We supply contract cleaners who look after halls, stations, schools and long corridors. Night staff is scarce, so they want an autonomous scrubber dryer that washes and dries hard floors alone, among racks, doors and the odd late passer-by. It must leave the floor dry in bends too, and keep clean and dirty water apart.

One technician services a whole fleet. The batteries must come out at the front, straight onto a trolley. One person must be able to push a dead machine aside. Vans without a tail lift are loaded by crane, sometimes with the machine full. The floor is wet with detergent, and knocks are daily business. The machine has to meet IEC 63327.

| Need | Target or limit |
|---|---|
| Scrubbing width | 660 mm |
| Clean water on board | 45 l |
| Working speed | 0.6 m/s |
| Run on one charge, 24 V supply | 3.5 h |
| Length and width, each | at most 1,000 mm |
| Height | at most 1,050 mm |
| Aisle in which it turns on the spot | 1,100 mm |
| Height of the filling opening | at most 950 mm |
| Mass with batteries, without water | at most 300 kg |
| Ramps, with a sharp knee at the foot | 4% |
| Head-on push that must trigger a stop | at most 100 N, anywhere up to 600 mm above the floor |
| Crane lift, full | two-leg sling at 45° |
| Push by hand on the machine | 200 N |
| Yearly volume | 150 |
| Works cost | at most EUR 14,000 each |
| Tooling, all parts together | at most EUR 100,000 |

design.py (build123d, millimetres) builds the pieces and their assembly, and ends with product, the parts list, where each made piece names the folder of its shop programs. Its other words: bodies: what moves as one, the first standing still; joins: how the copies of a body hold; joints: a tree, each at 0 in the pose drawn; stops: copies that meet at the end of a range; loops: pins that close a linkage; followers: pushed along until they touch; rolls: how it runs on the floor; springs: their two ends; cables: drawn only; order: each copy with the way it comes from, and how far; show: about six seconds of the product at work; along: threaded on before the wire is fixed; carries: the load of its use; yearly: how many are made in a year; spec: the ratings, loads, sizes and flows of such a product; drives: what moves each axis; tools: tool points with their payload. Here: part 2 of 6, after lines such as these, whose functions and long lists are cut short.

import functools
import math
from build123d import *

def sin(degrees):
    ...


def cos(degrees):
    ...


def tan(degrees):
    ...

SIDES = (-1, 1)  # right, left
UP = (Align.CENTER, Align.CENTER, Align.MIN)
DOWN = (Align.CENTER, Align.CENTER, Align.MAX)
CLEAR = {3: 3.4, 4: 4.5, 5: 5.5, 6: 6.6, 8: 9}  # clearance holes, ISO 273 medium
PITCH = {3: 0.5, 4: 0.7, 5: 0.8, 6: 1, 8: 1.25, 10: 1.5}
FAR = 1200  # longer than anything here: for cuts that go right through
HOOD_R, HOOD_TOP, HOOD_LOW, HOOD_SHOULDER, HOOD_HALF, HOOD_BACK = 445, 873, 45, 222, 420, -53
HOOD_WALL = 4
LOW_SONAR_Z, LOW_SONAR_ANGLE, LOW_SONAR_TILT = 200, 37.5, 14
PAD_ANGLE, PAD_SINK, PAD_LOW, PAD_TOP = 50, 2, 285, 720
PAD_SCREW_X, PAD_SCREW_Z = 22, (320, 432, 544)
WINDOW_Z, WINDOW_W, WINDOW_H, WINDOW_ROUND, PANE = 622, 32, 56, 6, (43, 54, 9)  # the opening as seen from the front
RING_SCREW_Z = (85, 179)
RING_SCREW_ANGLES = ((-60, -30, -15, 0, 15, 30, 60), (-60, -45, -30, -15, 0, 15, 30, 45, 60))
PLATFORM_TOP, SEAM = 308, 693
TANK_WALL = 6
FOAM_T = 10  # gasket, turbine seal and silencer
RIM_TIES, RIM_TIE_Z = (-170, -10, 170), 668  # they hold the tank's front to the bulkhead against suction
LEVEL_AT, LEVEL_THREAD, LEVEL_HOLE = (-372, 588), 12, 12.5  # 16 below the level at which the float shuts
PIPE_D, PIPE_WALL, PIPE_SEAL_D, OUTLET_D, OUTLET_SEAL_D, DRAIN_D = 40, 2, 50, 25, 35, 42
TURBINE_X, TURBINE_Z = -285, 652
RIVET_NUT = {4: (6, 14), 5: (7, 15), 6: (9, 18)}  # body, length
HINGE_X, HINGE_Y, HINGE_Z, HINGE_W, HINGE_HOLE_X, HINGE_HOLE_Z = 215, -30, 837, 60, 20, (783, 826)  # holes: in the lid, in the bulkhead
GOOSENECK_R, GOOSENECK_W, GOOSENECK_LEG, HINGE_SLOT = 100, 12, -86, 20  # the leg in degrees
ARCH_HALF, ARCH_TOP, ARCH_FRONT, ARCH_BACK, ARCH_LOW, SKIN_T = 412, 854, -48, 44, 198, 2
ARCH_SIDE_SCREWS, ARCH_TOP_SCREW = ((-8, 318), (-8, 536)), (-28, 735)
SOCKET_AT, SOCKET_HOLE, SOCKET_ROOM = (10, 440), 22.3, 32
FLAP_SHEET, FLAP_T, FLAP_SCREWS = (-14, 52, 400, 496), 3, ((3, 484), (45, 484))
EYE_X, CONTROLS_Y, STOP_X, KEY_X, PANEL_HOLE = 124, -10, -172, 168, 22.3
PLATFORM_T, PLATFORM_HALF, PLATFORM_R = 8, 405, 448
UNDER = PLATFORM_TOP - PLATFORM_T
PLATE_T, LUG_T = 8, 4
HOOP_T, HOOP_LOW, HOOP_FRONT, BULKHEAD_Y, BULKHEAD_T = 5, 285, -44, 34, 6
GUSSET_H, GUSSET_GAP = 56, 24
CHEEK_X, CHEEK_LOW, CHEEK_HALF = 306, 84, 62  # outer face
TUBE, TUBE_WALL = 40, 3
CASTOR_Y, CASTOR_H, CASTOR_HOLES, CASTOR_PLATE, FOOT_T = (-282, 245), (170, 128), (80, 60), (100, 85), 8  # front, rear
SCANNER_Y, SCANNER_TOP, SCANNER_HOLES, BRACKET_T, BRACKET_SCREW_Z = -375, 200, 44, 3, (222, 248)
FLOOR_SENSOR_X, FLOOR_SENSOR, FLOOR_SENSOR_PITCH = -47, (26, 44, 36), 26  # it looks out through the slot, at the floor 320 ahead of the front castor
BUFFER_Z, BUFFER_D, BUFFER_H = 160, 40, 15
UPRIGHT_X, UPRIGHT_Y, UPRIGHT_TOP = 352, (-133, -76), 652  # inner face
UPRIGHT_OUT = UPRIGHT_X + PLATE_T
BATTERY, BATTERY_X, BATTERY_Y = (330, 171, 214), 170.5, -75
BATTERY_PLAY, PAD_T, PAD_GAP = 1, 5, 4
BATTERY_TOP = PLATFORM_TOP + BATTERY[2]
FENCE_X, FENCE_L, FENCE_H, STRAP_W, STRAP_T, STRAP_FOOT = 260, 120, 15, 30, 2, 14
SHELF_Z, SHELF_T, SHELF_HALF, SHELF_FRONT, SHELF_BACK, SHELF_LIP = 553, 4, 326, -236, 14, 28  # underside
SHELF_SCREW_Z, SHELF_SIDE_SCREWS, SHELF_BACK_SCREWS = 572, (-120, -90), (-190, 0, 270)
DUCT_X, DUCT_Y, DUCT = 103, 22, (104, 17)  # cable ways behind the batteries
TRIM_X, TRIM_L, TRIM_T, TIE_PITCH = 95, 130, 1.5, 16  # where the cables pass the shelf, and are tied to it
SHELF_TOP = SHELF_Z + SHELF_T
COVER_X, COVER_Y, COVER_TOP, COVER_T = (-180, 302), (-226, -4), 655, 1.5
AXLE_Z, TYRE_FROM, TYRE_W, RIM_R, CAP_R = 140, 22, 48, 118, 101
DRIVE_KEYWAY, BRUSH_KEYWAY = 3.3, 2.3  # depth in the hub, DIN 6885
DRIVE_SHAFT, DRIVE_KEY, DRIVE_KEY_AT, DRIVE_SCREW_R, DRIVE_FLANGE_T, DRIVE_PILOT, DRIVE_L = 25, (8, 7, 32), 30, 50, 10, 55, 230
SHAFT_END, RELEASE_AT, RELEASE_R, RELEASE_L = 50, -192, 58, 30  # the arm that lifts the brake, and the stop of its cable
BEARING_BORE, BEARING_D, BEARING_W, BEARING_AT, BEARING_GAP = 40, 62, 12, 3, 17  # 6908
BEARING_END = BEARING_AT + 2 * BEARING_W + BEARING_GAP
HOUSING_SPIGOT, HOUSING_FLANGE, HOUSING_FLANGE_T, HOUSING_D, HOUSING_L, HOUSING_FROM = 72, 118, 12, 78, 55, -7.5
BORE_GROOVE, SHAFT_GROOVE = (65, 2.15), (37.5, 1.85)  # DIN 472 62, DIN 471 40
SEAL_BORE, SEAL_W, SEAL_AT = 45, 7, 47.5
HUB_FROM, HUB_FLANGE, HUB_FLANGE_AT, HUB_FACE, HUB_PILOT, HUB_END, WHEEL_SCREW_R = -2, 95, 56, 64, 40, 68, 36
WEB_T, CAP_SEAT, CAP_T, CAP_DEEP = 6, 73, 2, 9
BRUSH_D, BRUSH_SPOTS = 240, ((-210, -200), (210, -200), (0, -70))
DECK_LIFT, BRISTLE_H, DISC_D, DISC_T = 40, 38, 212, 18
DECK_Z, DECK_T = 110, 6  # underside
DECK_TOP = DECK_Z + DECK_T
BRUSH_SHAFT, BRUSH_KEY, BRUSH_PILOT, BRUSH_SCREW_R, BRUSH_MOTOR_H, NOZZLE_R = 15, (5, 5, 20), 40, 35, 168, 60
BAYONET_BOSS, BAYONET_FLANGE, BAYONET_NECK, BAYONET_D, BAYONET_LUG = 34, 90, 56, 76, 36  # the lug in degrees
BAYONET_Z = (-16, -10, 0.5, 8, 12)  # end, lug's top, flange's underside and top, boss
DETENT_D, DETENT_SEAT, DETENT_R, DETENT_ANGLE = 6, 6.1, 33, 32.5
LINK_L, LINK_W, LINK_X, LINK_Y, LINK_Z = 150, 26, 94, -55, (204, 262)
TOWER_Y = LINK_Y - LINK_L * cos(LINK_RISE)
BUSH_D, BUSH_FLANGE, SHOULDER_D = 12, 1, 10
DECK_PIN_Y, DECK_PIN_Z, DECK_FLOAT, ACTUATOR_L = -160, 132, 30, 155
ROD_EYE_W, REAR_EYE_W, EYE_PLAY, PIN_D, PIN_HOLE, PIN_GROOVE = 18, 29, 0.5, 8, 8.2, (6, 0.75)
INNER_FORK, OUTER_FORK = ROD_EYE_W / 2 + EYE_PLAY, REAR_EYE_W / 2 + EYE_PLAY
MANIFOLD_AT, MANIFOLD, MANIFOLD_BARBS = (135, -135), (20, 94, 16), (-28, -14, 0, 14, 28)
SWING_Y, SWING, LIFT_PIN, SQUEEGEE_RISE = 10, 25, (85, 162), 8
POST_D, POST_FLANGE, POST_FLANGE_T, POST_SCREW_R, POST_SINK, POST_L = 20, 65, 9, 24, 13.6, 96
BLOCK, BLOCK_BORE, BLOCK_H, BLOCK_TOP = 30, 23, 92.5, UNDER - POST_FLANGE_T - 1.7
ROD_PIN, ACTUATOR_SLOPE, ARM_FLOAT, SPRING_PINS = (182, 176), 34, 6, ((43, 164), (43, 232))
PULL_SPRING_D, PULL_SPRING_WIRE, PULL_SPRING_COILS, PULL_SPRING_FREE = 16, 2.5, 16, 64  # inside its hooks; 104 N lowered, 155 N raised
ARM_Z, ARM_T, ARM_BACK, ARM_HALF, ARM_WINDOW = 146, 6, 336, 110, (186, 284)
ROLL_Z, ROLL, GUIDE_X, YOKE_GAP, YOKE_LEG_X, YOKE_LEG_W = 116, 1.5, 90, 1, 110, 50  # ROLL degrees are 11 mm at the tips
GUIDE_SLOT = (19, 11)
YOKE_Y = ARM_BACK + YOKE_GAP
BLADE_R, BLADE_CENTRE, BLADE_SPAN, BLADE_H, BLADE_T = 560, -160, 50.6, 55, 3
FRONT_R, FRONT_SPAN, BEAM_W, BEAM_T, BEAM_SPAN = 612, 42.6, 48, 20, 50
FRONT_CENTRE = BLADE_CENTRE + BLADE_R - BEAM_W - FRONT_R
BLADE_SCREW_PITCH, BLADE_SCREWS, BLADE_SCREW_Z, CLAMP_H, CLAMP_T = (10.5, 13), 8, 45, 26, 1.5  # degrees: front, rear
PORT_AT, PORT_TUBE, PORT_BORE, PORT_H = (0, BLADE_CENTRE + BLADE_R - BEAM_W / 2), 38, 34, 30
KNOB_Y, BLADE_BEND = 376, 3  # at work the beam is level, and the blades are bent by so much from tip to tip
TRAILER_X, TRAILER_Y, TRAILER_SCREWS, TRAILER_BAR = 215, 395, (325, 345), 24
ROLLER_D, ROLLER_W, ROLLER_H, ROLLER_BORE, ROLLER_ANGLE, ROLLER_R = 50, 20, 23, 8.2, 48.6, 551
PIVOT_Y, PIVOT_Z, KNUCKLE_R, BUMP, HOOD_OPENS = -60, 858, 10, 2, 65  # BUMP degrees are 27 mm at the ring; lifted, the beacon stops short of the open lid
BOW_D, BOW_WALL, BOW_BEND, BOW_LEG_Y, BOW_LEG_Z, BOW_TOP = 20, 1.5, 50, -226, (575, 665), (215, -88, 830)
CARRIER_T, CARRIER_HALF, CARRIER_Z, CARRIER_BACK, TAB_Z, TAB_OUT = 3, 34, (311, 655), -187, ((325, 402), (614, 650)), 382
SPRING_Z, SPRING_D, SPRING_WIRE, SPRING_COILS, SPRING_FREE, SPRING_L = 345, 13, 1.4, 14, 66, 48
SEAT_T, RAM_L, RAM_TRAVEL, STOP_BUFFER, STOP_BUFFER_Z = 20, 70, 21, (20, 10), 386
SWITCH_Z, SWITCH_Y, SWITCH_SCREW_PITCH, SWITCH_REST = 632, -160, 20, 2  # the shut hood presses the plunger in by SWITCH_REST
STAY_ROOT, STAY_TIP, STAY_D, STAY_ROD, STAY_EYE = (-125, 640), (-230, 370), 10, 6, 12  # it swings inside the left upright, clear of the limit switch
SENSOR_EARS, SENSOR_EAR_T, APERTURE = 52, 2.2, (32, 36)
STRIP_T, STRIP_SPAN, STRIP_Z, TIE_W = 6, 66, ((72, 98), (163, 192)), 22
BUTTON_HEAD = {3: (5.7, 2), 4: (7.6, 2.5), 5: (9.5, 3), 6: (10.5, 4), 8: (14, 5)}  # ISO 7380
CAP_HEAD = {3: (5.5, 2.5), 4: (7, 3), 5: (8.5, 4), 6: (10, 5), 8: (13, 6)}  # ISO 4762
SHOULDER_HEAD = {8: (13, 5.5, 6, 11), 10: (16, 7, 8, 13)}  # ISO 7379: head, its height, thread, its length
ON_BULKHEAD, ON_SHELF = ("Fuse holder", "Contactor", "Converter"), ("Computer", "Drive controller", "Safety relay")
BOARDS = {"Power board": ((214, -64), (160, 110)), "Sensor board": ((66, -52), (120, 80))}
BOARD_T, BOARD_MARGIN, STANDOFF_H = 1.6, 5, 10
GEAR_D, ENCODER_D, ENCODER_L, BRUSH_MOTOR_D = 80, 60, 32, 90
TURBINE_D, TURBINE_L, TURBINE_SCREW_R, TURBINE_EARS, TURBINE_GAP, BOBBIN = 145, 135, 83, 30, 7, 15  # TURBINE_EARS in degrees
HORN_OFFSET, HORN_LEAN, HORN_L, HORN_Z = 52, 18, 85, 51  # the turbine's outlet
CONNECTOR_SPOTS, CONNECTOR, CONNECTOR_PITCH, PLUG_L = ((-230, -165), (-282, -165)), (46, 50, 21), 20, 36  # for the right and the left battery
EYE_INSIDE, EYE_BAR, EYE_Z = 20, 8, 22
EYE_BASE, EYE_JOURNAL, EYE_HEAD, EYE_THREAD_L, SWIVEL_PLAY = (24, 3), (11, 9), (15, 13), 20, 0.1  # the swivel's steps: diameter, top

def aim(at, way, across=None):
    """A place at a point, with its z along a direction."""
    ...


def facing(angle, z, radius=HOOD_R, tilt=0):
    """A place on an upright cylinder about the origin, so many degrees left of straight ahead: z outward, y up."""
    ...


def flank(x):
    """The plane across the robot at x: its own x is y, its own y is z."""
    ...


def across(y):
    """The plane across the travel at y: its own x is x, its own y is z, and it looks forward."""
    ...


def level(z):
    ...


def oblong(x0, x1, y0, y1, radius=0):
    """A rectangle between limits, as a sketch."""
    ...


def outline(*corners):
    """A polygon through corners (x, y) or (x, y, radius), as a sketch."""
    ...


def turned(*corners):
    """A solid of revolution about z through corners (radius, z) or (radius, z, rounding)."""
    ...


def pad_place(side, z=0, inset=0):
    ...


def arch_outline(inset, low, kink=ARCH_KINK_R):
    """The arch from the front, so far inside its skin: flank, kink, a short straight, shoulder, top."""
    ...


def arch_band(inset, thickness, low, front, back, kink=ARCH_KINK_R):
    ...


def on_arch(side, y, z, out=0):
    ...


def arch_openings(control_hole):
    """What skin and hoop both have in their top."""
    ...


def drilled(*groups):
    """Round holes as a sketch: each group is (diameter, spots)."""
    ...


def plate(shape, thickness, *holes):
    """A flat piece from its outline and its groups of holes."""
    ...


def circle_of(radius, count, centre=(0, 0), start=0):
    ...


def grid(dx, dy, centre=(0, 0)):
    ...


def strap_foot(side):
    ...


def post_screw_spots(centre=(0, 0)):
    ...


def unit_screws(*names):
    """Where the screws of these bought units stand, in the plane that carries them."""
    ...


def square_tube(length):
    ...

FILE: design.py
def make_cross_beam():
    with BuildPart() as beam:
        add(square_tube(2 * (CHEEK_X - PLATE_T)))
        with Locations(aim((0, -TUBE / 2, TUBE), (0, -1, 0))):
            Hole(3, TUBE_WALL)  # vent and drain
    return beam.part


def castor_post(height, *threads):
    low = height + FOOT_T
    with BuildPart() as post:
        with Locations((0, 0, low)):
            Box(TUBE, TUBE, UNDER - TUBE - low, align=UP)
        with Locations(*threads):
            add(tapped_hole(6, 14), mode=Mode.SUBTRACT)
    return post.part


def make_front_post():  # it also carries the scanner
    return castor_post(CASTOR_H[0], *[aim((0, -TUBE / 2, z), (0, -1, 0)) for z in BRACKET_SCREW_Z])


def make_rear_post():  # it also carries the buffers that end the squeegee's swing
    return castor_post(CASTOR_H[1], *[aim((side * TUBE / 2, 0, BUFFER_Z), (side, 0, 0)) for side in SIDES])


def make_castor_foot():
    return plate(RectangleRounded(*CASTOR_PLATE, 8), FOOT_T, (8, grid(*CASTOR_HOLES)), (12, [(0, 0)]))


def turbine_screw_spots():
    return circle_of(TURBINE_SCREW_R, 3, (TURBINE_X, TURBINE_Z), TURBINE_EARS)


def hinge_screw_spots():
    return [(side * HINGE_X + way * HINGE_HOLE_X, HINGE_HOLE_Z[1]) for side in SIDES for way in SIDES]


def rim_tie_spots():
    return [(x, RIM_TIE_Z) for x in RIM_TIES]


def make_bulkhead():
    with BuildSketch() as shape:
        add(arch_outline(SKIN_T + 1, PLATFORM_TOP))
        with Locations((-70, 430), (70, 430), (290, 430)):  # lightening
            RectangleRounded(110, 150, 20, mode=Mode.SUBTRACT)
        with Locations(*[(side * BATTERY_X, BATTERY_TOP + PAD_GAP + STRAP_T - BULKHEAD_T / 2) for side in SIDES]):  # for the battery straps
            Rectangle(STRAP_W + 2, BULKHEAD_T, mode=Mode.SUBTRACT)
        for side in SIDES:  # for the lid's hinges
            add(oblong(side * HINGE_X - HINGE_SLOT / 2, side * HINGE_X + HINGE_SLOT / 2, HINGE_Z - GOOSENECK_R - 3, FAR, 4), mode=Mode.SUBTRACT)
    m6 = [(x, SHELF_SCREW_Z) for x in SHELF_BACK_SCREWS]
    passes = (CLEAR[6], hinge_screw_spots() + rim_tie_spots()), (PIPE_D + 6, [(TURBINE_X, TURBINE_Z)]), (26, [LEVEL_AT])
    return plate(shape.sketch, BULKHEAD_T, (6, m6), (4, turbine_screw_spots() + unit_screws(*ON_BULKHEAD)), *passes)


def make_hoop():
    with BuildPart() as hoop:
        add(arch_band(SKIN_T, HOOP_T, HOOP_LOW, HOOP_FRONT, BULKHEAD_Y, SKIN_T + 2 * HOOP_T))
        with BuildSketch(level(ARCH_TOP - SKIN_T)):
            add(arch_openings(42))
        extrude(amount=-HOOP_T, mode=Mode.SUBTRACT)
        with Locations(*[on_arch(side, *spot, -SKIN_T) for side in SIDES for spot in (*ARCH_SIDE_SCREWS, ARCH_TOP_SCREW)]):
            Hole(5 / 2, HOOP_T)
        with Locations(on_arch(-1, *SOCKET_AT, -SKIN_T)):
            Hole(SOCKET_HOLE / 2, HOOP_T)
        with Locations(on_arch(-1, *FLAP_SCREWS[0], -SKIN_T)):
            Hole(4 / 2, HOOP_T)
    return hoop.part


def make_eye_gusset():  # it and the hood's lug lead a lifting eye's load into the bulkhead
    top, front = ARCH_TOP - SKIN_T - HOOP_T, CONTROLS_Y - 20
    return plate(outline((front, top), (BULKHEAD_Y, top), (BULKHEAD_Y, top - GUSSET_H), (BULKHEAD_Y - 8, top - GUSSET_H), (front, top - 8)), LUG_T)


def make_hood_lug():
    top, front, back = ARCH_TOP - SKIN_T - HOOP_T, PIVOT_Y - KNUCKLE_R, PIVOT_Y + KNUCKLE_R
    with BuildSketch() as shape:
        add(outline((front, PIVOT_Z), (back, PIVOT_Z), (back, top, 3), (BULKHEAD_Y, top), (BULKHEAD_Y, top - GUSSET_H), (BULKHEAD_Y - 8, top - GUSSET_H), (front, top - 16, 12)))
        with Locations((PIVOT_Y, PIVOT_Z)):
            Circle(KNUCKLE_R)
    return plate(shape.sketch, PLATE_T, (8, [(PIVOT_Y, PIVOT_Z)]))


def make_link_hanger():
    low = LINK_Z[0] - 15
    shape = outline((LINK_Y - 40, UNDER), (LINK_Y + 40, UNDER), (LINK_Y + 16, low, 10), (LINK_Y - 16, low, 10))
    return plate(shape, PLATE_T, (8, [(LINK_Y, z) for z in LINK_Z]))


def make_actuator_lug():  # about its pin
    rise = UNDER - DECK_PIN_Z - ACTUATOR_L
    return plate(outline((-20, rise), (20, rise), (11, -11, 8), (-11, -11, 8)), LUG_T, (PIN_HOLE, [(0, 0)]))


def make_upright():  # it carries shelf, limit switch and stay
    (front, back), nose, chin = UPRIGHT_Y, SWITCH_Y - 10, SWITCH_Z - 20
    shape = outline((front, PLATFORM_TOP), (back, PLATFORM_TOP), (back, UPRIGHT_TOP, 12), (nose, UPRIGHT_TOP, 8), (nose, chin, 8), (front, chin - 25, 12))
    return plate(shape, PLATE_T, (6, [STAY_ROOT, *[(y, SHELF_SCREW_Z) for y in SHELF_SIDE_SCREWS]]), (4, switch_screw_spots()))


def swung(y, z, angle):
    """Where a point of the hood lies when the hood has turned so far inward."""
    dy, dz = y - PIVOT_Y, z - PIVOT_Z
    return PIVOT_Y + dy * cos(angle) - dz * sin(angle), PIVOT_Z + dy * sin(angle) + dz * cos(angle)


def seat_faces():
    """The y of the ram's shoulder, of both ends of its guide, and of the stop buffer's seat."""
    head, (d, high) = CARRIER_BACK + SHOULDER_HEAD[8][1], STOP_BUFFER
    y, z = swung(CARRIER_BACK, STOP_BUFFER_Z, BUMP)
    return head, head + SPRING_L + BUSH_FLANGE, head + RAM_L - BUSH_FLANGE, round(y + (z - STOP_BUFFER_Z + d / 2) * tan(BUMP) + high, 1)


def make_spring_seat():  # it guides a ram, and carries the buffer that ends the bumper's stroke
    _, front, back, nose = seat_faces()
    low, top = STOP_BUFFER_Z - 12, STOP_BUFFER_Z + 12
    with BuildPart() as seat:
        with BuildSketch():
            add(outline((front, PLATFORM_TOP), (back, PLATFORM_TOP), (back, top, 10), (nose, top), (nose, low), (front, SPRING_Z + 14, 5)))
        extrude(amount=SEAT_T)
        with Locations(aim((front, SPRING_Z, SEAT_T / 2), (-1, 0, 0))):
            Hole(10 / 2, back - front)
        add(aim((nose, STOP_BUFFER_Z, SEAT_T / 2), (-1, 0, 0)) * tapped_hole(6, 14), mode=Mode.SUBTRACT)
    return seat.part


def make_fence():  # five locate the batteries, one keeps the canister in its recess; welded on their ends and free sides
    with BuildPart() as fence:
        Box(PLATE_T, FENCE_H, FENCE_L)
    return fence.part


# Bent sheet that is screwed to the frame
def bent(thickness, radius, *points):
    """The section of a bent strip, as a sketch: points run along one face, and the metal lies to their left."""
    path = [Vector(*p) for p in points]
    ways = [(b - a).normalized() for a, b in zip(path, path[1:])]
    near, far = [], []
    for point, before, after in zip(path, ways[:1] + ways, ways + ways[-1:]):
        a, b = Vector(-before.Y, before.X), Vector(-after.Y, after.X)
        other = point + (a + b) * (thickness / (1 + a.dot(b)))
        turn = before.cross(after).Z
        radii = ((radius + thickness,), (radius,))[:: 1 if turn > 0 else -1] if abs(turn) > 1e-6 else ((), ())
        near.append((point.X, point.Y, *radii[0]))
        far.append((other.X, other.Y, *radii[1]))
    return outline(*near, *reversed(far))


def make_battery_strap():  # its tail hooks into the bulkhead, and one screw holds its foot
    front = BATTERY_Y - BATTERY[1] / 2 - BATTERY_PLAY
    with BuildPart() as strap:
        with BuildSketch(Plane.YZ):
            top = BATTERY_TOP + PAD_GAP
            add(bent(STRAP_T, 2, (strap_foot(0)[1] - 10, PLATFORM_TOP), (front, PLATFORM_TOP), (front, top), (BULKHEAD_Y + BULKHEAD_T + 5, top)))
        extrude(amount=STRAP_W / 2, both=True)
        with Locations((0, strap_foot(0)[1], PLATFORM_TOP)):
            Cylinder(CLEAR[6] / 2, 3 * STRAP_T, mode=Mode.SUBTRACT)
    return strap.part


def make_battery_pad():  # drawn free; the strap squeezes it by 20%
    return plate(Rectangle(STRAP_W, BATTERY[1] - 30), PAD_T)


def make_scanner_bracket():
    post = CASTOR_Y[0] - TUBE / 2
    with BuildPart() as bracket:
        with BuildSketch(Plane.YZ):
            add(bent(BRACKET_T, 3, (SCANNER_Y - 30, SCANNER_TOP), (post, SCANNER_TOP), (post, BRACKET_SCREW_Z[1] + 10)))
        extrude(amount=30, both=True)
        with BuildSketch(level(SCANNER_TOP)):  # ear for the floor sensor
            add(oblong(FLOOR_SENSOR_X - FLOOR_SENSOR[0] / 2, 0, SCANNER_Y - FLOOR_SENSOR[1] / 2, SCANNER_Y + FLOOR_SENSOR[1] / 2, 4))
        extrude(amount=BRACKET_T)
        with Locations(*[aim((0, post, z), (0, 1, 0)) for z in BRACKET_SCREW_Z]):
            Cylinder(CLEAR[6] / 2, 3 * BRACKET_T, mode=Mode.SUBTRACT)
        with Locations(*[(x, y, SCANNER_TOP) for x, y in scanner_screw_spots() + floor_sensor_screw_spots()]):
            Cylinder(CLEAR[4] / 2, 3 * BRACKET_T, mode=Mode.SUBTRACT)
    return bracket.part


def scanner_screw_spots():
    half = SCANNER_HOLES / 2
    return [(0, SCANNER_Y - half), (-half, SCANNER_Y + half), (half, SCANNER_Y + half)]


def floor_sensor_screw_spots():
    return [(FLOOR_SENSOR_X, SCANNER_Y + way * FLOOR_SENSOR_PITCH / 2) for way in SIDES]


def connector_screw_spots():
    return [(x, y + way * CONNECTOR_PITCH / 2) for x, y in CONNECTOR_SPOTS for way in SIDES]


def make_shelf():
    top, (front, back) = SHELF_Z + SHELF_LIP, UPRIGHT_Y
    with BuildPart() as shelf:
        with BuildSketch(level(SHELF_Z)):
            add(oblong(-SHELF_HALF, SHELF_HALF, SHELF_FRONT, SHELF_BACK, 6))
        extrude(amount=SHELF_T)
        with BuildSketch(across(back)):  # a lip against each upright
            add(bent(SHELF_T, SHELF_T, (-UPRIGHT_X, top), (-UPRIGHT_X, SHELF_Z), (UPRIGHT_X, SHELF_Z), (UPRIGHT_X, top)))
        extrude(amount=back - front)
        with BuildSketch(*map(flank, SHELF_BACK_SCREWS)):  # and three tabs against the bulkhead, between which the cables pass
            add(bent(SHELF_T, SHELF_T, (0, SHELF_Z), (BULKHEAD_Y, SHELF_Z), (BULKHEAD_Y, top)))
        extrude(amount=20, both=True)
        with BuildSketch(level(SHELF_Z)):
            with Locations((-TRIM_X, 0), (TRIM_X, 0)), GridLocations(TIE_PITCH, 0, TRIM_L // TIE_PITCH, 1):  # for cable ties
                Circle(2.5)
            add(drilled((4, unit_screws(*ON_SHELF) + cover_screw_spots() + connector_screw_spots()), (3, board_screw_spots(*BOARDS))))
        extrude(amount=SHELF_T, mode=Mode.SUBTRACT)
        with Locations(*shelf_screw_places()):
            Cylinder(CLEAR[6] / 2, 3 * SHELF_T, mode=Mode.SUBTRACT)
    return shelf.part


def shelf_screw_places():
    sides = [aim((side * (UPRIGHT_X - SHELF_T), y, SHELF_SCREW_Z), (-side, 0, 0)) for side in SIDES for y in SHELF_SIDE_SCREWS]
    return sides + [aim((x, BULKHEAD_Y - SHELF_T, SHELF_SCREW_Z), (0, -1, 0)) for x in SHELF_BACK_SCREWS]


def cover_screw_spots():
    return [(x, y) for x in (COVER_X[0] - 12, COVER_X[1] + 12) for y in (COVER_Y[0] + 20, -135)]


def make_electronics_cover():
    (left, right), (front, back), low = COVER_X, COVER_Y, SHELF_TOP
    with BuildPart() as cover:
        with BuildSketch(across(back)):
            add(bent(COVER_T, 1.5, (left - 22, low), (left, low), (left, COVER_TOP), (right, COVER_TOP), (right, low), (right + 22, low)))
        extrude(amount=back - front)
        with BuildSketch(flank(left + 2)):  # front wall
            add(bent(COVER_T, 1.5, (front - 3, low + 1), (front - 3, COVER_TOP), (front + 10, COVER_TOP)))
        extrude(amount=right - left - 4)
        with BuildSketch(level(COVER_TOP)):  # vents
            with Locations(((left + right) / 2, (front + back) / 2)), GridLocations(30, 0, 11, 1):
                SlotOverall(100, 6, rotation=90)
        extrude(amount=COVER_T, mode=Mode.SUBTRACT)
        with Locations(*[(x, y, low) for x, y in cover_screw_spots()]):
            Cylinder(CLEAR[4] / 2, 4 * COVER_T, mode=Mode.SUBTRACT)
    return cover.part


# Wheel bearing unit
def make_bearing_housing():
    spigot, flange, body, pilot, seat = (d / 2 for d in (HOUSING_SPIGOT, HOUSING_FLANGE, HOUSING_D, DRIVE_PILOT, BEARING_D))
    groove, end = BORE_GROOVE[0] / 2, BEARING_END + BORE_GROOVE[1]
    with BuildPart() as housing:
        add(turned(
            (pilot + 0.5, HOUSING_FROM), (spigot - 1, HOUSING_FROM), (spigot, HOUSING_FROM + 1), (spigot, 0), (flange, 0), (flange, HOUSING_FLANGE_T),
            (body, HOUSING_FLANGE_T), (body, HOUSING_L - 1), (body - 1, HOUSING_L), (seat + 0.7, HOUSING_L), (seat, HOUSING_L - 0.7),
            (seat, end), (groove, end), (groove, BEARING_END), (seat, BEARING_END), (seat, BEARING_AT), (pilot, BEARING_AT), (pilot, HOUSING_FROM + 0.5)))
        with Locations(*circle_of(DRIVE_SCREW_R, 4, start=45)):
            Cylinder(8 / 2, HOUSING_FLANGE_T, align=UP, mode=Mode.SUBTRACT)
    return housing.part


def keyway(shaft, key, hub_depth):
    return oblong(0, shaft / 2 + hub_depth, -key[0] / 2, key[0] / 2)


def make_wheel_hub():
    bore, seat, seal, flange, pilot = (d / 2 for d in (DRIVE_SHAFT, BEARING_BORE + 0.01, SEAL_BORE, HUB_FLANGE, HUB_PILOT - 0.05))
    groove, start = SHAFT_GROOVE[0] / 2, BEARING_AT - SHAFT_GROOVE[1]
    with BuildPart() as hub:
        add(turned(
            (bore + 0.5, HUB_FROM), (seat - 1, HUB_FROM), (seat, HUB_FROM + 1), (seat, start), (groove, start), (groove, BEARING_AT), (seat, BEARING_AT),
            (seat, BEARING_END), (seal - 0.7, BEARING_END), (seal, BEARING_END + 2), (seal, HUB_FLANGE_AT), (flange, HUB_FLANGE_AT), (flange, HUB_FACE),
            (pilot, HUB_FACE), (pilot, HUB_END - 1), (pilot - 1, HUB_END), (bore, HUB_END), (bore, HUB_FROM + 0.5)))
        with BuildSketch(level(HUB_FROM)):
            add(keyway(DRIVE_SHAFT, DRIVE_KEY, DRIVE_KEYWAY))
        extrude(amount=HUB_END - HUB_FROM, mode=Mode.SUBTRACT)
        with Locations(level(HUB_FLANGE_AT)), PolarLocations(WHEEL_SCREW_R, 3):
            Cylinder(8 / 2, HUB_FACE - HUB_FLANGE_AT, align=UP, mode=Mode.SUBTRACT)
    return hub.part


def cap_form(inset, low=0):
    slope = 30  # of the rim, from the axis
    radius = CAP_R - inset / cos(slope)
    return turned((0, low), (radius - low * tan(slope), low), (radius - (CAP_DEEP - inset) * tan(slope), CAP_DEEP - inset, 7 - inset), (0, CAP_DEEP - inset))


def make_wheel_cap():
    with BuildPart() as cap:
        add(cap_form(0))
        add(cap_form(CAP_T, -1), mode=Mode.SUBTRACT)
        Hole(CLEAR[6] / 2)
    return cap.part


# Brush deck
def nozzle_spots():
    return [(x + NOZZLE_R * cos(angle), y + NOZZLE_R * sin(angle)) for (x, y), angle in zip(BRUSH_SPOTS, (90, 90, -130))]


def brush_screw_spots():
    return [spot for centre in BRUSH_SPOTS for spot in circle_of(BRUSH_SCREW_R, 4, centre, 45)]


def manifold_screw_spots():
    return [(MANIFOLD_AT[0], MANIFOLD_AT[1] + way * (MANIFOLD[1] / 2 - 6)) for way in SIDES]


def make_deck_plate():
    half = [(52, -17, 20), (80, -52, 15), (310, -120, 60), (310, -300, 90), (100, -300, 60), (100, -232, 5)]
    with BuildSketch() as shape:
        add(outline(*half, *[(-x, y, r) for x, y, r in reversed(half)]))
        with Locations((0, CASTOR_Y[0])):
            Circle(98, mode=Mode.SUBTRACT)  # the front castor swings here
        with Locations((0, DECK_PIN_Y)):
            RectangleRounded(42, 23, 3, mode=Mode.SUBTRACT)  # and the actuator's eye sinks in here
    holes = (BRUSH_PILOT + 0.4, BRUSH_SPOTS), (CLEAR[6], brush_screw_spots()), (6, nozzle_spots()), (4, manifold_screw_spots())
    return plate(shape.sketch, DECK_T, *holes)


def make_deck_tower():
    top = LINK_Z[1] + DECK_LIFT / 2 + 14
    shape = outline((TOWER_Y - 18, DECK_TOP), (TOWER_Y + 100, DECK_TOP), (TOWER_Y + 100, DECK_TOP + 12), (TOWER_Y + 18, DECK_TOP + 60, 30), (TOWER_Y + 18, top, 12), (TOWER_Y - 18, top, 12))
    return plate(shape, PLATE_T, (8, [(TOWER_Y, z + DECK_LIFT / 2) for z in LINK_Z]))


def make_deck_lug():  # about its pin; at full stroke the slot lets the deck float, 20 up for floor and castor spring, and 10 down for wear
    foot, low = DECK_TOP - DECK_PIN_Z, -DECK_FLOAT - 9
    with BuildSketch() as shape:
        add(outline((-20, foot), (-11, foot), (-11, low, 8), (11, low, 8), (11, foot), (20, foot), (11, 11, 8), (-11, 11, 8)))
        with Locations((0, -DECK_FLOAT / 2)):
            SlotCenterToCenter(DECK_FLOAT, PIN_HOLE, rotation=90, mode=Mode.SUBTRACT)
    return plate(shape.sketch, LUG_T)

def make_link():
    return plate(Pos(LINK_L / 2, 0) * SlotCenterToCenter(LINK_L, LINK_W), PLATE_T, (BUSH_D, [(0, 0), (LINK_L, 0)]))


def pin_length(fork):
    return 2 * (fork + LUG_T) + 0.4


def pin(fork):
    """A headed pin through a fork, with the groove of a DIN 6799 clip."""
    radius, groove, grip = PIN_D / 2 - 0.025, PIN_GROOVE[0] / 2, pin_length(fork)
    end = grip + PIN_GROOVE[1]
    return turned((0, 2.5), (6.5, 2.5), (6.5, 0), (radius, 0), (radius, -grip), (groove, -grip), (groove, -end), (radius, -end), (radius, -end - 1.8), (radius - 0.7, -end - 2.5), (0, -end - 2.5))


def make_short_pin():
    return pin(INNER_FORK)


def make_long_pin():
    return pin(OUTER_FORK)


def sector(inner, outer, start, angle):
    with BuildSketch() as sketch:
        with BuildLine():
            arc = CenterArc((0, 0), outer, start, angle)
            Polyline(arc @ 1, (0, 0), arc @ 0)
        make_face()
        Circle(inner, mode=Mode.SUBTRACT)
    return sketch.sketch


def make_brush_hub():  # three-lug bayonet; the brush's drag shuts it, and three detents keep it so when the motor stops
    end, lug, seat, flange, boss = BAYONET_Z
    bore, neck = BRUSH_SHAFT / 2, BAYONET_NECK / 2
    with BuildPart() as hub:
        add(turned(
            (bore, end), (neck, end), (neck, seat), (BAYONET_FLANGE / 2, seat), (BAYONET_FLANGE / 2, flange),
            (BAYONET_BOSS / 2, flange), (BAYONET_BOSS / 2, boss), (bore + 0.5, boss), (bore, boss - 0.5)))
        with BuildSketch(level(end)):
            add(bayonet_outline())
        extrude(amount=lug - end)
        with BuildSketch(level(end)):
            Circle(bore)
            add(keyway(BRUSH_SHAFT, BRUSH_KEY, BRUSH_KEYWAY))
        extrude(amount=boss - end, mode=Mode.SUBTRACT)
        with Locations(level(seat)), PolarLocations(DETENT_R, 3, DETENT_ANGLE):
            Cylinder(DETENT_SEAT / 2, flange - seat, align=UP, mode=Mode.SUBTRACT)
    return hub.part


def bayonet_outline():
    with BuildSketch() as lugs:
        Circle(BAYONET_NECK / 2)
        with PolarLocations(0, 3):
            add(sector(10, BAYONET_D / 2, -BAYONET_LUG / 2, BAYONET_LUG))
        fillet(lugs.vertices().filter_by(lambda v: abs(math.hypot(v.X, v.Y) - BAYONET_NECK / 2) < 0.01 and abs(v.Y) > 0.01), 5.2)
    return lugs.sketch


# Squeegee
def raised(y, z):
    """Where a point of the lowered arm lies when the arm is raised."""
    dy, dz = y - LIFT_PIN[0], z - LIFT_PIN[1]
    return LIFT_PIN[0] + dy * cos(SQUEEGEE_RISE) - dz * sin(SQUEEGEE_RISE), LIFT_PIN[1] + dy * sin(SQUEEGEE_RISE) + dz * cos(SQUEEGEE_RISE)


def rear_pin():
    y, z = raised(*ROD_PIN)
    return y - ACTUATOR_L * cos(ACTUATOR_SLOPE), z + ACTUATOR_L * sin(ACTUATOR_SLOPE)


def tapped_hole(d, depth):
    """A blind thread, with the drilled hole that runs on under it; its mouth is at z = 0."""
    with BuildPart() as hole:
        Cylinder(d / 2, 1, align=UP)
        Cylinder(d / 2, depth, align=DOWN)
        Cylinder(round(d - PITCH[d] + 0.01, 1) / 2, depth + 2 * PITCH[d], align=DOWN)
    return hole.part


def make_swing_post():
    radius = POST_D / 2 - 0.03
    with BuildPart() as post:
        add(turned((0, POST_FLANGE_T), (POST_FLANGE / 2, POST_FLANGE_T), (POST_FLANGE / 2, 0), (radius, 0), (radius, 1 - POST_L), (radius - 1, -POST_L), (0, -POST_L)))
        add(aim((0, 0, -POST_L), (0, 0, -1)) * tapped_hole(8, 18), mode=Mode.SUBTRACT)
        with Locations(*[aim((x, y, 0), (0, 0, -1)) for x, y in post_screw_spots()]):
            CounterSinkHole(CLEAR[6] / 2, POST_SINK / 2, POST_FLANGE_T, 90)
    return post.part


def make_swing_block():
    with BuildPart() as block:
        Box(BLOCK, BLOCK, BLOCK_H, align=UP)
        Cylinder(BLOCK_BORE / 2, BLOCK_H, align=UP, mode=Mode.SUBTRACT)
    return block.part


def make_swing_plate():
    (y, z), top = LIFT_PIN, BLOCK_TOP - 2
    ear = rear_pin()
    shape = outline((SWING_Y - 5, top), (ear[0] + 22, top, 5), (ear[0], ear[1] - 22, 5), (ear[0] + 6, 232, 8), (y + 20, z - 4, 12), (y - 4, z - 21, 12), (SWING_Y - 5, BLOCK_TOP - BLOCK_H + 22))
    return plate(shape, LUG_T, (PIN_HOLE, [LIFT_PIN, ear, SPRING_PINS[1]]))


def make_arm_cheek():  # the slot lets the squeegee float on the floor
    (y, z), low, horn = ROD_PIN, ARM_Z + ARM_T, SPRING_PINS[0]
    way = -ACTUATOR_SLOPE - SQUEEGEE_RISE
    with BuildSketch() as shape:
        add(outline((horn[0] - 10, low + 1, 7), (LIFT_PIN[0], low - 2), (LIFT_PIN[0] + 28, low), (y + 20, low), (y + 20, z + 12, 12), (y - 14, z + 12, 8), (y - 40, z), (horn[0] - 10, z, 7)))
        with Locations((y + ARM_FLOAT / 2 * cos(way), z + ARM_FLOAT / 2 * sin(way))):
            SlotCenterToCenter(ARM_FLOAT, PIN_HOLE, rotation=way, mode=Mode.SUBTRACT)
    return plate(shape.sketch, LUG_T, (10, [LIFT_PIN]), (PIN_HOLE, [horn]))


def roll_spots():
    """The pivot of the yoke, between its two guides."""
    return [(x, ROLL_Z) for x in (-GUIDE_X, 0, GUIDE_X)]


def make_squeegee_arm():  # a frame round the rear castor's post, with a flange for the yoke
    def corner(along, beside):
        return along * sin(SWING) + beside * cos(SWING), SWING_Y + along * cos(SWING) - beside * sin(SWING)

    reach, root = TUBE / 2 + BUFFER_H, ARM_BACK - 22
    half = [(24, LIFT_PIN[0] + 32, 6), (*corner(ARM_WINDOW[0] - 22, reach + 26), 30), (*corner(ARM_WINDOW[1] + 22, reach + 26), 25), (ARM_HALF, root)]
    window = [(*corner(ARM_WINDOW[0], reach), 5), (*corner(ARM_WINDOW[1] - 8, reach), 5), (60, SWING_Y + ARM_WINDOW[1], 30)]
    with BuildPart() as arm:
        with BuildSketch(level(ARM_Z)):
            add(outline(*half, *[(-x, *rest) for x, *rest in reversed(half)]))
            add(outline((0, SWING_Y + ARM_WINDOW[0], 60), *window, *[(-x, y, r) for x, y, r in reversed(window)]), mode=Mode.SUBTRACT)
        extrude(amount=ARM_T)
        with BuildSketch(Plane.YZ):
            add(bent(ARM_T, 2 * ARM_T, (root, ARM_Z), (ARM_BACK - ARM_T, ARM_Z), (ARM_BACK - ARM_T, ROLL_Z - 16)))
        extrude(amount=ARM_HALF, both=True)
        with BuildSketch(across(ARM_BACK)):
            add(drilled((8, roll_spots())))
        extrude(amount=ARM_T, mode=Mode.SUBTRACT)
    return arm.part


def make_squeegee_yoke():  # it rocks on the arm, so that the blades follow the floor; a snagged beam slides out of its open slots
    half, top, waist, toe = YOKE_LEG_X + YOKE_LEG_W / 2, ROLL_Z + 18, ROLL_Z - 22, KNOB_Y + 16
    with BuildPart() as yoke:
        with BuildSketch(across(YOKE_Y)):
            add(outline((-half, waist), (half, waist), (half, top, 20), (-half, top, 20)))
            with Locations((0, ROLL_Z)):
                Circle(BUSH_D / 2, mode=Mode.SUBTRACT)
            with Locations(*roll_spots()[::2]), Locations((0, GUIDE_X * sin(ROLL) - (GUIDE_SLOT[0] - SHOULDER_D) / 2)):  # each slot's upper end stops its own side
                SlotOverall(*GUIDE_SLOT, rotation=90, mode=Mode.SUBTRACT)
        extrude(amount=-ARM_T)
        with BuildSketch(flank(-YOKE_LEG_X), flank(YOKE_LEG_X)):
            add(bent(ARM_T, 2 * ARM_T, (YOKE_Y, waist), (YOKE_Y, BLADE_H), (toe, BLADE_H)))
        extrude(amount=YOKE_LEG_W / 2, both=True)
        with BuildSketch(level(BLADE_H)), Locations(*[(side * YOKE_LEG_X, toe) for side in SIDES]):
            SlotCenterToCenter(2 * (toe - KNOB_Y), CLEAR[8], rotation=90)
        extrude(amount=ARM_T, mode=Mode.SUBTRACT)
    return yoke.part


def trailer_screw_spots():
    return [(side * TRAILER_X, y) for side in SIDES for y in TRAILER_SCREWS]


def make_trailer_bar():
    shape = oblong(-TRAILER_BAR / 2, TRAILER_BAR / 2, TRAILER_SCREWS[0] - 10, TRAILER_Y + 12, 5)
    return plate(shape, ARM_T, (CLEAR[6], [(0, y) for y in TRAILER_SCREWS]), (CLEAR[8], [(0, TRAILER_Y)]))


def blade_places(rear, out=0):
    """The screws along one edge of the beam, so far outside it."""
    centre, radius = (BLADE_CENTRE, BLADE_R + out) if rear else (FRONT_CENTRE, FRONT_R - out)
    angles = [(k - (BLADE_SCREWS - 1) / 2) * BLADE_SCREW_PITCH[rear] for k in range(BLADE_SCREWS)]
    return [Pos(0, centre) * facing(180 + angle, BLADE_SCREW_Z, radius) * Rot(0, 0 if rear else 180, 0) for angle in angles]


def roller_spots():
    return [(side * ROLLER_R * sin(ROLLER_ANGLE), BLADE_CENTRE + ROLLER_R * cos(ROLLER_ANGLE)) for side in SIDES]


def make_squeegee_beam():
    with BuildPart() as beam:
        with BuildSketch(level(BLADE_H - BEAM_T)):
            with Locations((0, BLADE_CENTRE)):
                add(sector(10, BLADE_R, 90 - BEAM_SPAN, 2 * BEAM_SPAN))
            with Locations((0, FRONT_CENTRE)):
                Circle(FRONT_R, mode=Mode.SUBTRACT)
            add(drilled((PORT_TUBE, [PORT_AT]), (8, [(side * YOKE_LEG_X, KNOB_Y) for side in SIDES]), (6, roller_spots() + trailer_screw_spots())), mode=Mode.SUBTRACT)
        extrude(amount=BEAM_T)
        with Locations(*blade_places(False), *blade_places(True)):
            add(tapped_hole(5, 10), mode=Mode.SUBTRACT)
    return beam.part


def along_beam(rear, out, thickness, low, span):
    """A strip that is wrapped round one edge of the beam, with the holes of its screws."""
    centre, radius = (BLADE_CENTRE, BLADE_R + out) if rear else (FRONT_CENTRE, FRONT_R - out - thickness)
    with BuildPart() as strip:
        with BuildSketch(level(low)), Locations((0, centre)):
            add(sector(radius, radius + thickness, 90 - span, 2 * span))
        extrude(amount=BLADE_H - low)
        with Locations(*blade_places(rear, out)):
            Cylinder(CLEAR[5] / 2, 3 * thickness, mode=Mode.SUBTRACT)
    return strip.part


def make_rear_blade():
    return along_beam(True, 0, BLADE_T, -BLADE_BEND, BLADE_SPAN)


def make_front_blade():
    with BuildPart() as blade:
        add(along_beam(False, 0, BLADE_T, -BLADE_BEND, FRONT_SPAN))
        with BuildSketch(level(-BLADE_BEND)), Locations((0, FRONT_CENTRE)):  # notches let in water and air
            for k in range(-3, 4):
                add(sector(10, FRONT_R + 5, 89.5 + k * BLADE_SCREW_PITCH[0], 1))
        extrude(amount=10, mode=Mode.SUBTRACT)
    return blade.part


def make_rear_clamp_strip():
    return along_beam(True, BLADE_T, CLAMP_T, BLADE_H - CLAMP_H, BEAM_SPAN - 1)


def make_front_clamp_strip():
    return along_beam(False, BLADE_T, CLAMP_T, BLADE_H - CLAMP_H, FRONT_SPAN - 1)


def make_hose_port():  # takes the cuff of a 38 mm hose
    tube, bore, plug = PORT_TUBE / 2, PORT_BORE / 2, PORT_TUBE / 2 - 0.15
    return turned((bore, -12), (plug, -12), (plug, 0), (22, 0), (22, 4), (tube, 4), (tube, PORT_H - 1), (tube - 1, PORT_H), (bore, PORT_H))


def make_guard_roller():
    low, radius = ROLLER_H - ROLLER_W, ROLLER_D / 2
    return turned((ROLLER_BORE / 2, 0), (7, 0), (7, low), (radius, low, 8), (radius, ROLLER_H, 8), (ROLLER_BORE / 2, ROLLER_H))


def coil(outer, wire, length):
    with BuildPart() as spring:
        Cylinder(outer / 2, length, align=UP)
        Cylinder(outer / 2 - wire, length, align=UP, mode=Mode.SUBTRACT)
    return spring.part


def squeegee_spring_ends():
    """Its hooks bear on the far sides of both pins."""
    low, high = Vector(0, *raised(*SPRING_PINS[0])), Vector(0, *SPRING_PINS[1])
    way = (high - low).normalized()
    return low - way * PIN_D / 2, high + way * PIN_D / 2


def make_squeegee_spring():
    low, high = squeegee_spring_ends()
    return coil(PULL_SPRING_D, PULL_SPRING_WIRE, (high - low).length)


# Bumper
def make_bumper_spring():
    return coil(SPRING_D, SPRING_WIRE, SPRING_L)


def switch_screw_spots():
    return [(SWITCH_Y, SWITCH_Z + way * SWITCH_SCREW_PITCH / 2) for way in SIDES]


def make_carrier_left():  # its face takes the hood's six screws and the side sensor; its web is welded to the bow
    face = pad_place(1, 0, HOOD_WALL)
    web = UPRIGHT_OUT
    start, corner = ((face * Pos(t, 0)).position for t in (-CARRIER_HALF, (web - face.position.X) / cos(PAD_ANGLE)))
    root = CARRIER_BACK - 12
    with BuildPart() as carrier:
        with BuildSketch(level(CARRIER_Z[0])):
            add(bent(CARRIER_T, 3, (start.X, start.Y), (corner.X, corner.Y), (web, root)))
        extrude(amount=CARRIER_Z[1] - CARRIER_Z[0])
        for low, top in TAB_Z:  # tabs for ram and buffer, and for the switch; the outer sonar's plug lies between them
            with BuildSketch(level(low)):
                add(bent(CARRIER_T, 3, (web, root), (web, CARRIER_BACK - CARRIER_T), (TAB_OUT, CARRIER_BACK - CARRIER_T)))
            extrude(amount=top - low)
        with BuildSketch(flank(web)), Locations(STAY_TIP):
            Circle(6 / 2)
        extrude(amount=-CARRIER_T, mode=Mode.SUBTRACT)
        with BuildSketch(face):
            with Locations((0, WINDOW_Z)):
                RectangleRounded(*APERTURE, 4)
            add(drilled((RIVET_NUT[5][0], [(way * PAD_SCREW_X, z) for z in PAD_SCREW_Z for way in SIDES]), (3, [(way * SENSOR_EARS / 2, WINDOW_Z) for way in SIDES])))
        extrude(amount=-CARRIER_T, mode=Mode.SUBTRACT)
    return carrier.part


def make_carrier_right():
    with BuildPart() as carrier:
        add(mirror(make_carrier_left(), Plane.YZ, mode=Mode.PRIVATE))
    return carrier.part


def bow_corners():
    leg = UPRIGHT_OUT - CARRIER_T - BOW_D / 2
    half = [*[(leg, BOW_LEG_Y, z) for z in BOW_LEG_Z], BOW_TOP]
    return half + [(-x, y, z) for x, y, z in reversed(half)]


def make_bow():
    with BuildPart() as bow:
        with BuildLine():
            FilletPolyline(*bow_corners(), radius=BOW_BEND)
        with BuildSketch(Plane(bow_corners()[0])):
            Circle(BOW_D / 2)
            Circle(BOW_D / 2 - BOW_WALL, mode=Mode.SUBTRACT)
        sweep()
    return bow.part


def make_bow_lug():  # about the pivot; its saddle sits on the bow
    reach = math.dist((PIVOT_Y, PIVOT_Z), BOW_TOP[1:])
    with BuildSketch() as shape:
        Circle(KNUCKLE_R)
        add(oblong(0, reach - 7, -KNUCKLE_R, KNUCKLE_R))
    return plate(shape.sketch, CARRIER_T, (BUSH_D, [(0, 0)]), (BOW_D, [(reach, 0)]))


def backing_strip(row):
    """It stiffens one edge of the scanner slot, and carries the threads of that row of screws."""
    (low, top), radius = STRIP_Z[row], HOOD_R - HOOD_WALL
    with BuildPart() as strip:
        with BuildSketch(level(low)):
            add(sector(radius - STRIP_T, radius, -90 - STRIP_SPAN, 2 * STRIP_SPAN))
        extrude(amount=top - low)
        with Locations(*[facing(angle, RING_SCREW_Z[row], radius) for angle in RING_SCREW_ANGLES[row]]):
            Cylinder(5 / 2, 3 * STRIP_T, mode=Mode.SUBTRACT)
        if row:
            with BuildSketch(level(low + 8)):  # room for the low sonars
                for side in SIDES:
                    add(sector(10, HOOD_R, -95 + side * LOW_SONAR_ANGLE, 10))
            extrude(amount=top - low, mode=Mode.SUBTRACT)
    return strip.part


def make_lower_strip():
    return backing_strip(0)


def make_upper_strip():
    return backing_strip(1)


def make_ring_tie():  # carries the ring past the slot's end
    low, high = RING_SCREW_Z
    return plate(oblong(-TIE_W / 2 + 2, TIE_W / 2 - 2, -12, high - low + 12, 4), STRIP_T, (5, [(0, 0), (0, high - low)]))


def make_silencer():  # foam round the turbine's fan case; it leaves the outlet free
    with BuildPart() as foam:
        with BuildSketch():
            add(sector(TURBINE_D / 2, TURBINE_D / 2 + FOAM_T, 215 + HORN_LEAN, 296))
        extrude(amount=50)
    return foam.part


def make_turbine_seal():  # drawn free: it grips the float's pipe, and the turbine squeezes it from 10 to 7
    return plate(Circle(45), FOAM_T, (PIPE_D - 6, [(0, 0)]))


# Standard parts
def hexagon_socket(key, top):
    with BuildPart() as socket:
        with BuildSketch(level(top)):
            RegularPolygon(key / 2, 6, major_radius=False)
        extrude(amount=-0.55 * key)
    return socket.part


def shank(d, length):
    return (d / 2, 0), (d / 2, 0.1 * d - length), (0.4 * d, -length), (0, -length)


@functools.cache
def button_screw(d, length):
    (head, key), high = BUTTON_HEAD[d], 0.55 * d
    with BuildPart() as screw:
        with BuildSketch(Plane.XZ):
            with BuildLine():
                dome = RadiusArc((0.25 * head, high), (head / 2, 0.15 * high), 0.55 * head)
                Polyline(dome @ 1, (head / 2, 0), *shank(d, length), (0, high), dome @ 0)
            make_face()
        revolve(axis=Axis.Z)
        add(hexagon_socket(key, high), mode=Mode.SUBTRACT)
    return screw.part


def socket_screw(key, top, *corners):
    with BuildPart() as screw:
        add(turned((0, top), *corners))
        add(hexagon_socket(key, top), mode=Mode.SUBTRACT)
    return screw.part


def cap_screw(d, length):
    head, key = CAP_HEAD[d]
    return socket_screw(key, d, (head / 2, d, 0.1 * d), (head / 2, 0), *shank(d, length))


def countersunk_screw(d, length):
    return socket_screw(BUTTON_HEAD[d][1], 0, (1.12 * d, 0), (d / 2, -0.62 * d), *shank(d, length)[1:])


def shoulder_screw(d, length):
    (head, high, thread, threaded), radius = SHOULDER_HEAD[d], d / 2 - 0.015
    return socket_screw(d / 2, high, (head / 2, high, 0.8), (head / 2, 0), (radius, 0), (radius, -length), (thread / 2, -length), *shank(thread, length + threaded)[1:])


def ring(bore, outside, high):
    return turned((bore / 2, 0), (outside / 2, 0), (outside / 2, high), (bore / 2, high))


def nut(thread, flats, high):
    return plate(outline(*circle_of(flats / 2 / cos(30), 6)), high, (thread, [(0, 0)]))


def lock_nut(thread, flats, high, collar):
    with BuildPart() as part:
        add(nut(thread, flats, high))
        add(ring(thread, 0.9 * flats, high + collar))
    return part.part


def open_ring(bore, outside, thickness, gap):
    """A circlip or an E-clip; it opens toward +x."""
    with BuildPart() as clip:
        with BuildSketch():
            Circle(outside / 2)
            Circle(bore / 2, mode=Mode.SUBTRACT)
            add(oblong(0, outside, -gap / 2, gap / 2), mode=Mode.SUBTRACT)
        extrude(amount=thickness)
    return clip.part


def flanged_bush(bore, outside, length, flange, lip):
    """The flange's inner face is at z = 0, and the bush points to -z."""
    inside = bore / 2 + 0.025
    return turned((inside, lip), (flange / 2, lip), (flange / 2, 0), (outside / 2, 0), (outside / 2, lip - length), (inside, lip - length))


def parallel_key(width, high, length):
    """It lies along z, with its back at x = 0."""
    with BuildPart() as key:
        with BuildSketch(Plane.YZ):
            SlotOverall(length, width, rotation=90)
        extrude(amount=high)
    return key.part


def bearing_inner_ring():
    return ring(BEARING_BORE, BEARING_BORE + 7, BEARING_W)


def bearing_outer_ring():  # with balls and seals
    seal, race, outside = BEARING_BORE / 2 + 3.55, BEARING_D / 2 - 3.5, BEARING_D / 2
    return turned((seal, 0.6), (race, 0.6), (race, 0), (outside, 0), (outside, BEARING_W), (race, BEARING_W), (race, BEARING_W - 0.6), (seal, BEARING_W - 0.6))


def shaft_seal():
    lip, case = SEAL_BORE / 2, BEARING_D / 2
    return turned((lip, 2), (lip + 2, 2), (lip + 2, SEAL_W - 2), (case - 2, SEAL_W - 2), (case - 2, 0), (case, 0), (case, SEAL_W), (lip + 1, SEAL_W), (lip, 4))


def rivet_nut(thread):  # closed end, flush head; the bulge that setting raises is left off
    body, length = RIVET_NUT[thread]
    return turned((thread / 2, 0), (body / 2, 0), (body / 2, -length), (0, -length), (0, 2 - length), (thread / 2, 2 - length))


def eye_bolt():  # the fixed part of a swivel lifting eye: its base is clamped on the arch, and the ring is captive under its head
    (base, seat), (journal, neck), (head, top) = EYE_BASE, EYE_JOURNAL, EYE_HEAD
    return socket_screw(CAP_HEAD[8][1], top, (head / 2, top, 0.8), (head / 2, neck), (journal / 2, neck), (journal / 2, seat), (base / 2, seat), (base / 2, 0), *shank(8, EYE_THREAD_L))


def lifting_eye():  # the ring; it turns into the plane of the sling
    (base, seat), (journal, neck), (head, _) = EYE_BASE, EYE_JOURNAL, EYE_HEAD
    with BuildPart() as eye:
        add(turned((0, seat + SWIVEL_PLAY), (base / 2, seat + SWIVEL_PLAY), (base / 2, neck + 2, 2), (0, neck + 2)))
        with Locations((0, 0, EYE_Z)):
            Torus((EYE_INSIDE + EYE_BAR) / 2, EYE_BAR / 2, rotation=(0, 90, 0))
            Cylinder((journal + SWIVEL_PLAY) / 2, EYE_Z, align=DOWN, mode=Mode.SUBTRACT)
            Cylinder(head / 2 + 2 * SWIVEL_PLAY, EYE_Z - neck + SWIVEL_PLAY, align=DOWN, mode=Mode.SUBTRACT)
    return eye.part


def star_knob():  # DIN 6336, 40
    with BuildPart() as knob:
        with BuildSketch(level(13)):
            Circle(20)
            with PolarLocations(23, 7):
                Circle(6.5, mode=Mode.SUBTRACT)
        extrude(amount=12)
        add(turned((0, 13), (10, 13), (9, 0), *shank(8, 20)))
    return knob.part


def standoff():
    with BuildPart() as post:
        add(nut(3, 5.5, STANDOFF_H))
        Cylinder(2.5, STANDOFF_H - 7, align=UP)
        Cylinder(3 / 2, 6, align=DOWN)
    return post.part


def rubber_buffer(d, high, thread, stud, socket=0):
    with BuildPart() as buffer:
        add(turned((0, high), (d / 2, high, 1), (d / 2, 0), *shank(thread, stud)))
        if socket:
            with Locations((0, 0, high)):
                Cylinder(thread / 2, socket, align=DOWN, mode=Mode.SUBTRACT)
    return buffer.part


def pipe_grommet(pipe, hole, wall=TANK_WALL):
    """A top-hat seal; its brim lies on the wall, at z = 0."""
    lip = pipe / 2 - 0.15 * (hole - pipe) / 2  # drawn free: the pipe squeezes it by 13%
    return turned((lip, 3), (hole / 2 + 3, 3), (hole / 2 + 3, 0), (hole / 2, 0), (hole / 2, -wall), (lip, -wall))


def duct_grommet():
    with BuildPart() as liner:
        with BuildSketch():
            SlotOverall(DUCT[0] + 4, DUCT[1] + 4)
        extrude(amount=TRIM_T)
        with BuildSketch():
            SlotOverall(*DUCT)
        extrude(amount=-PLATFORM_T - 2)
        with BuildSketch():
            SlotOverall(DUCT[0] - 2 * TRIM_T, DUCT[1] - 2 * TRIM_T)
        extrude(amount=FAR, both=True, mode=Mode.SUBTRACT)
    return liner.part


def edge_trim():  # about the shelf's lower rear edge
    with BuildPart() as trim:
        with BuildSketch(Plane.YZ):
            add(oblong(-8, TRIM_T, -TRIM_T, SHELF_T + TRIM_T, 1))
            add(oblong(-FAR, 0, 0, SHELF_T), mode=Mode.SUBTRACT)
        extrude(amount=TRIM_L / 2, both=True)
    return trim.part


def tube_plug(d, wall):  # z = 0 is the tube's end; its soft, oversize ribs are drawn as the bore folds them
    rim, bore = d / 2, d / 2 - wall
    return turned((0, 3.5), (rim, 3.5, 3), (rim, 0), (bore, 0), (bore, -4), (bore - 1, -10), (bore - 3, -10), (bore - 3, 0), (0, 0))


def stub(at, way, d, length):
    """A socket, gland or hose barb that stands out from a face."""
    with BuildPart() as part:
        with Locations(aim(at, way)):
            Cylinder(d / 2, length, align=UP)
    return part.part


# Drives
def drive_gearmotor():  # flange, planetary gearbox, motor, brake, encoder
    face, gear = -PLATE_T, GEAR_D / 2
    back, end = face - DRIVE_FLANGE_T, face - DRIVE_L
    with BuildPart() as case:
        add(turned(
            (DRIVE_SHAFT / 2 + 0.05, face - 20), (DRIVE_SHAFT / 2 + 0.05, face + 5), (DRIVE_PILOT / 2 - 0.03, face + 5), (DRIVE_PILOT / 2 - 0.03, face),
            (HOUSING_FLANGE / 2, face), (HOUSING_FLANGE / 2, back), (gear, back), (gear, back - 66), (gear - 2, back - 66), (gear - 2, end + ENCODER_L + 28),
            (gear, end + ENCODER_L + 28), (gear, end + ENCODER_L), (ENCODER_D / 2, end + ENCODER_L), (ENCODER_D / 2, end, 4), (0, end), (0, face - 20)))
        with Locations(*[(x, y, face) for x, y in circle_of(DRIVE_SCREW_R, 4, start=45)]):
            Cylinder(CLEAR[8] / 2, DRIVE_FLANGE_T, align=DOWN, mode=Mode.SUBTRACT)
        add(stub((0, gear - 4, end + 90), (0, 1, 0), 20, 16))
        with BuildSketch(level(RELEASE_AT)):  # hand release of the brake
            add(oblong(-8, 8, gear - 4, RELEASE_R + 8, 3))
        extrude(amount=4, both=True)
        add(stub((-RELEASE_L / 2, RELEASE_R, RELEASE_AT), (1, 0, 0), 10, RELEASE_L))
    return case.part


def drive_key_place():
    return Pos(DRIVE_SHAFT / 2 - 4, 0, DRIVE_KEY_AT)


def drive_shaft():
    with BuildPart() as shaft:
        radius, start = DRIVE_SHAFT / 2 - 0.01, -PLATE_T - 19.9
        add(turned((0, start), (radius, start), (radius, SHAFT_END - 1), (radius - 1, SHAFT_END), (0, SHAFT_END)))
        add(drive_key_place() * parallel_key(*DRIVE_KEY), mode=Mode.SUBTRACT)
    return shaft.part
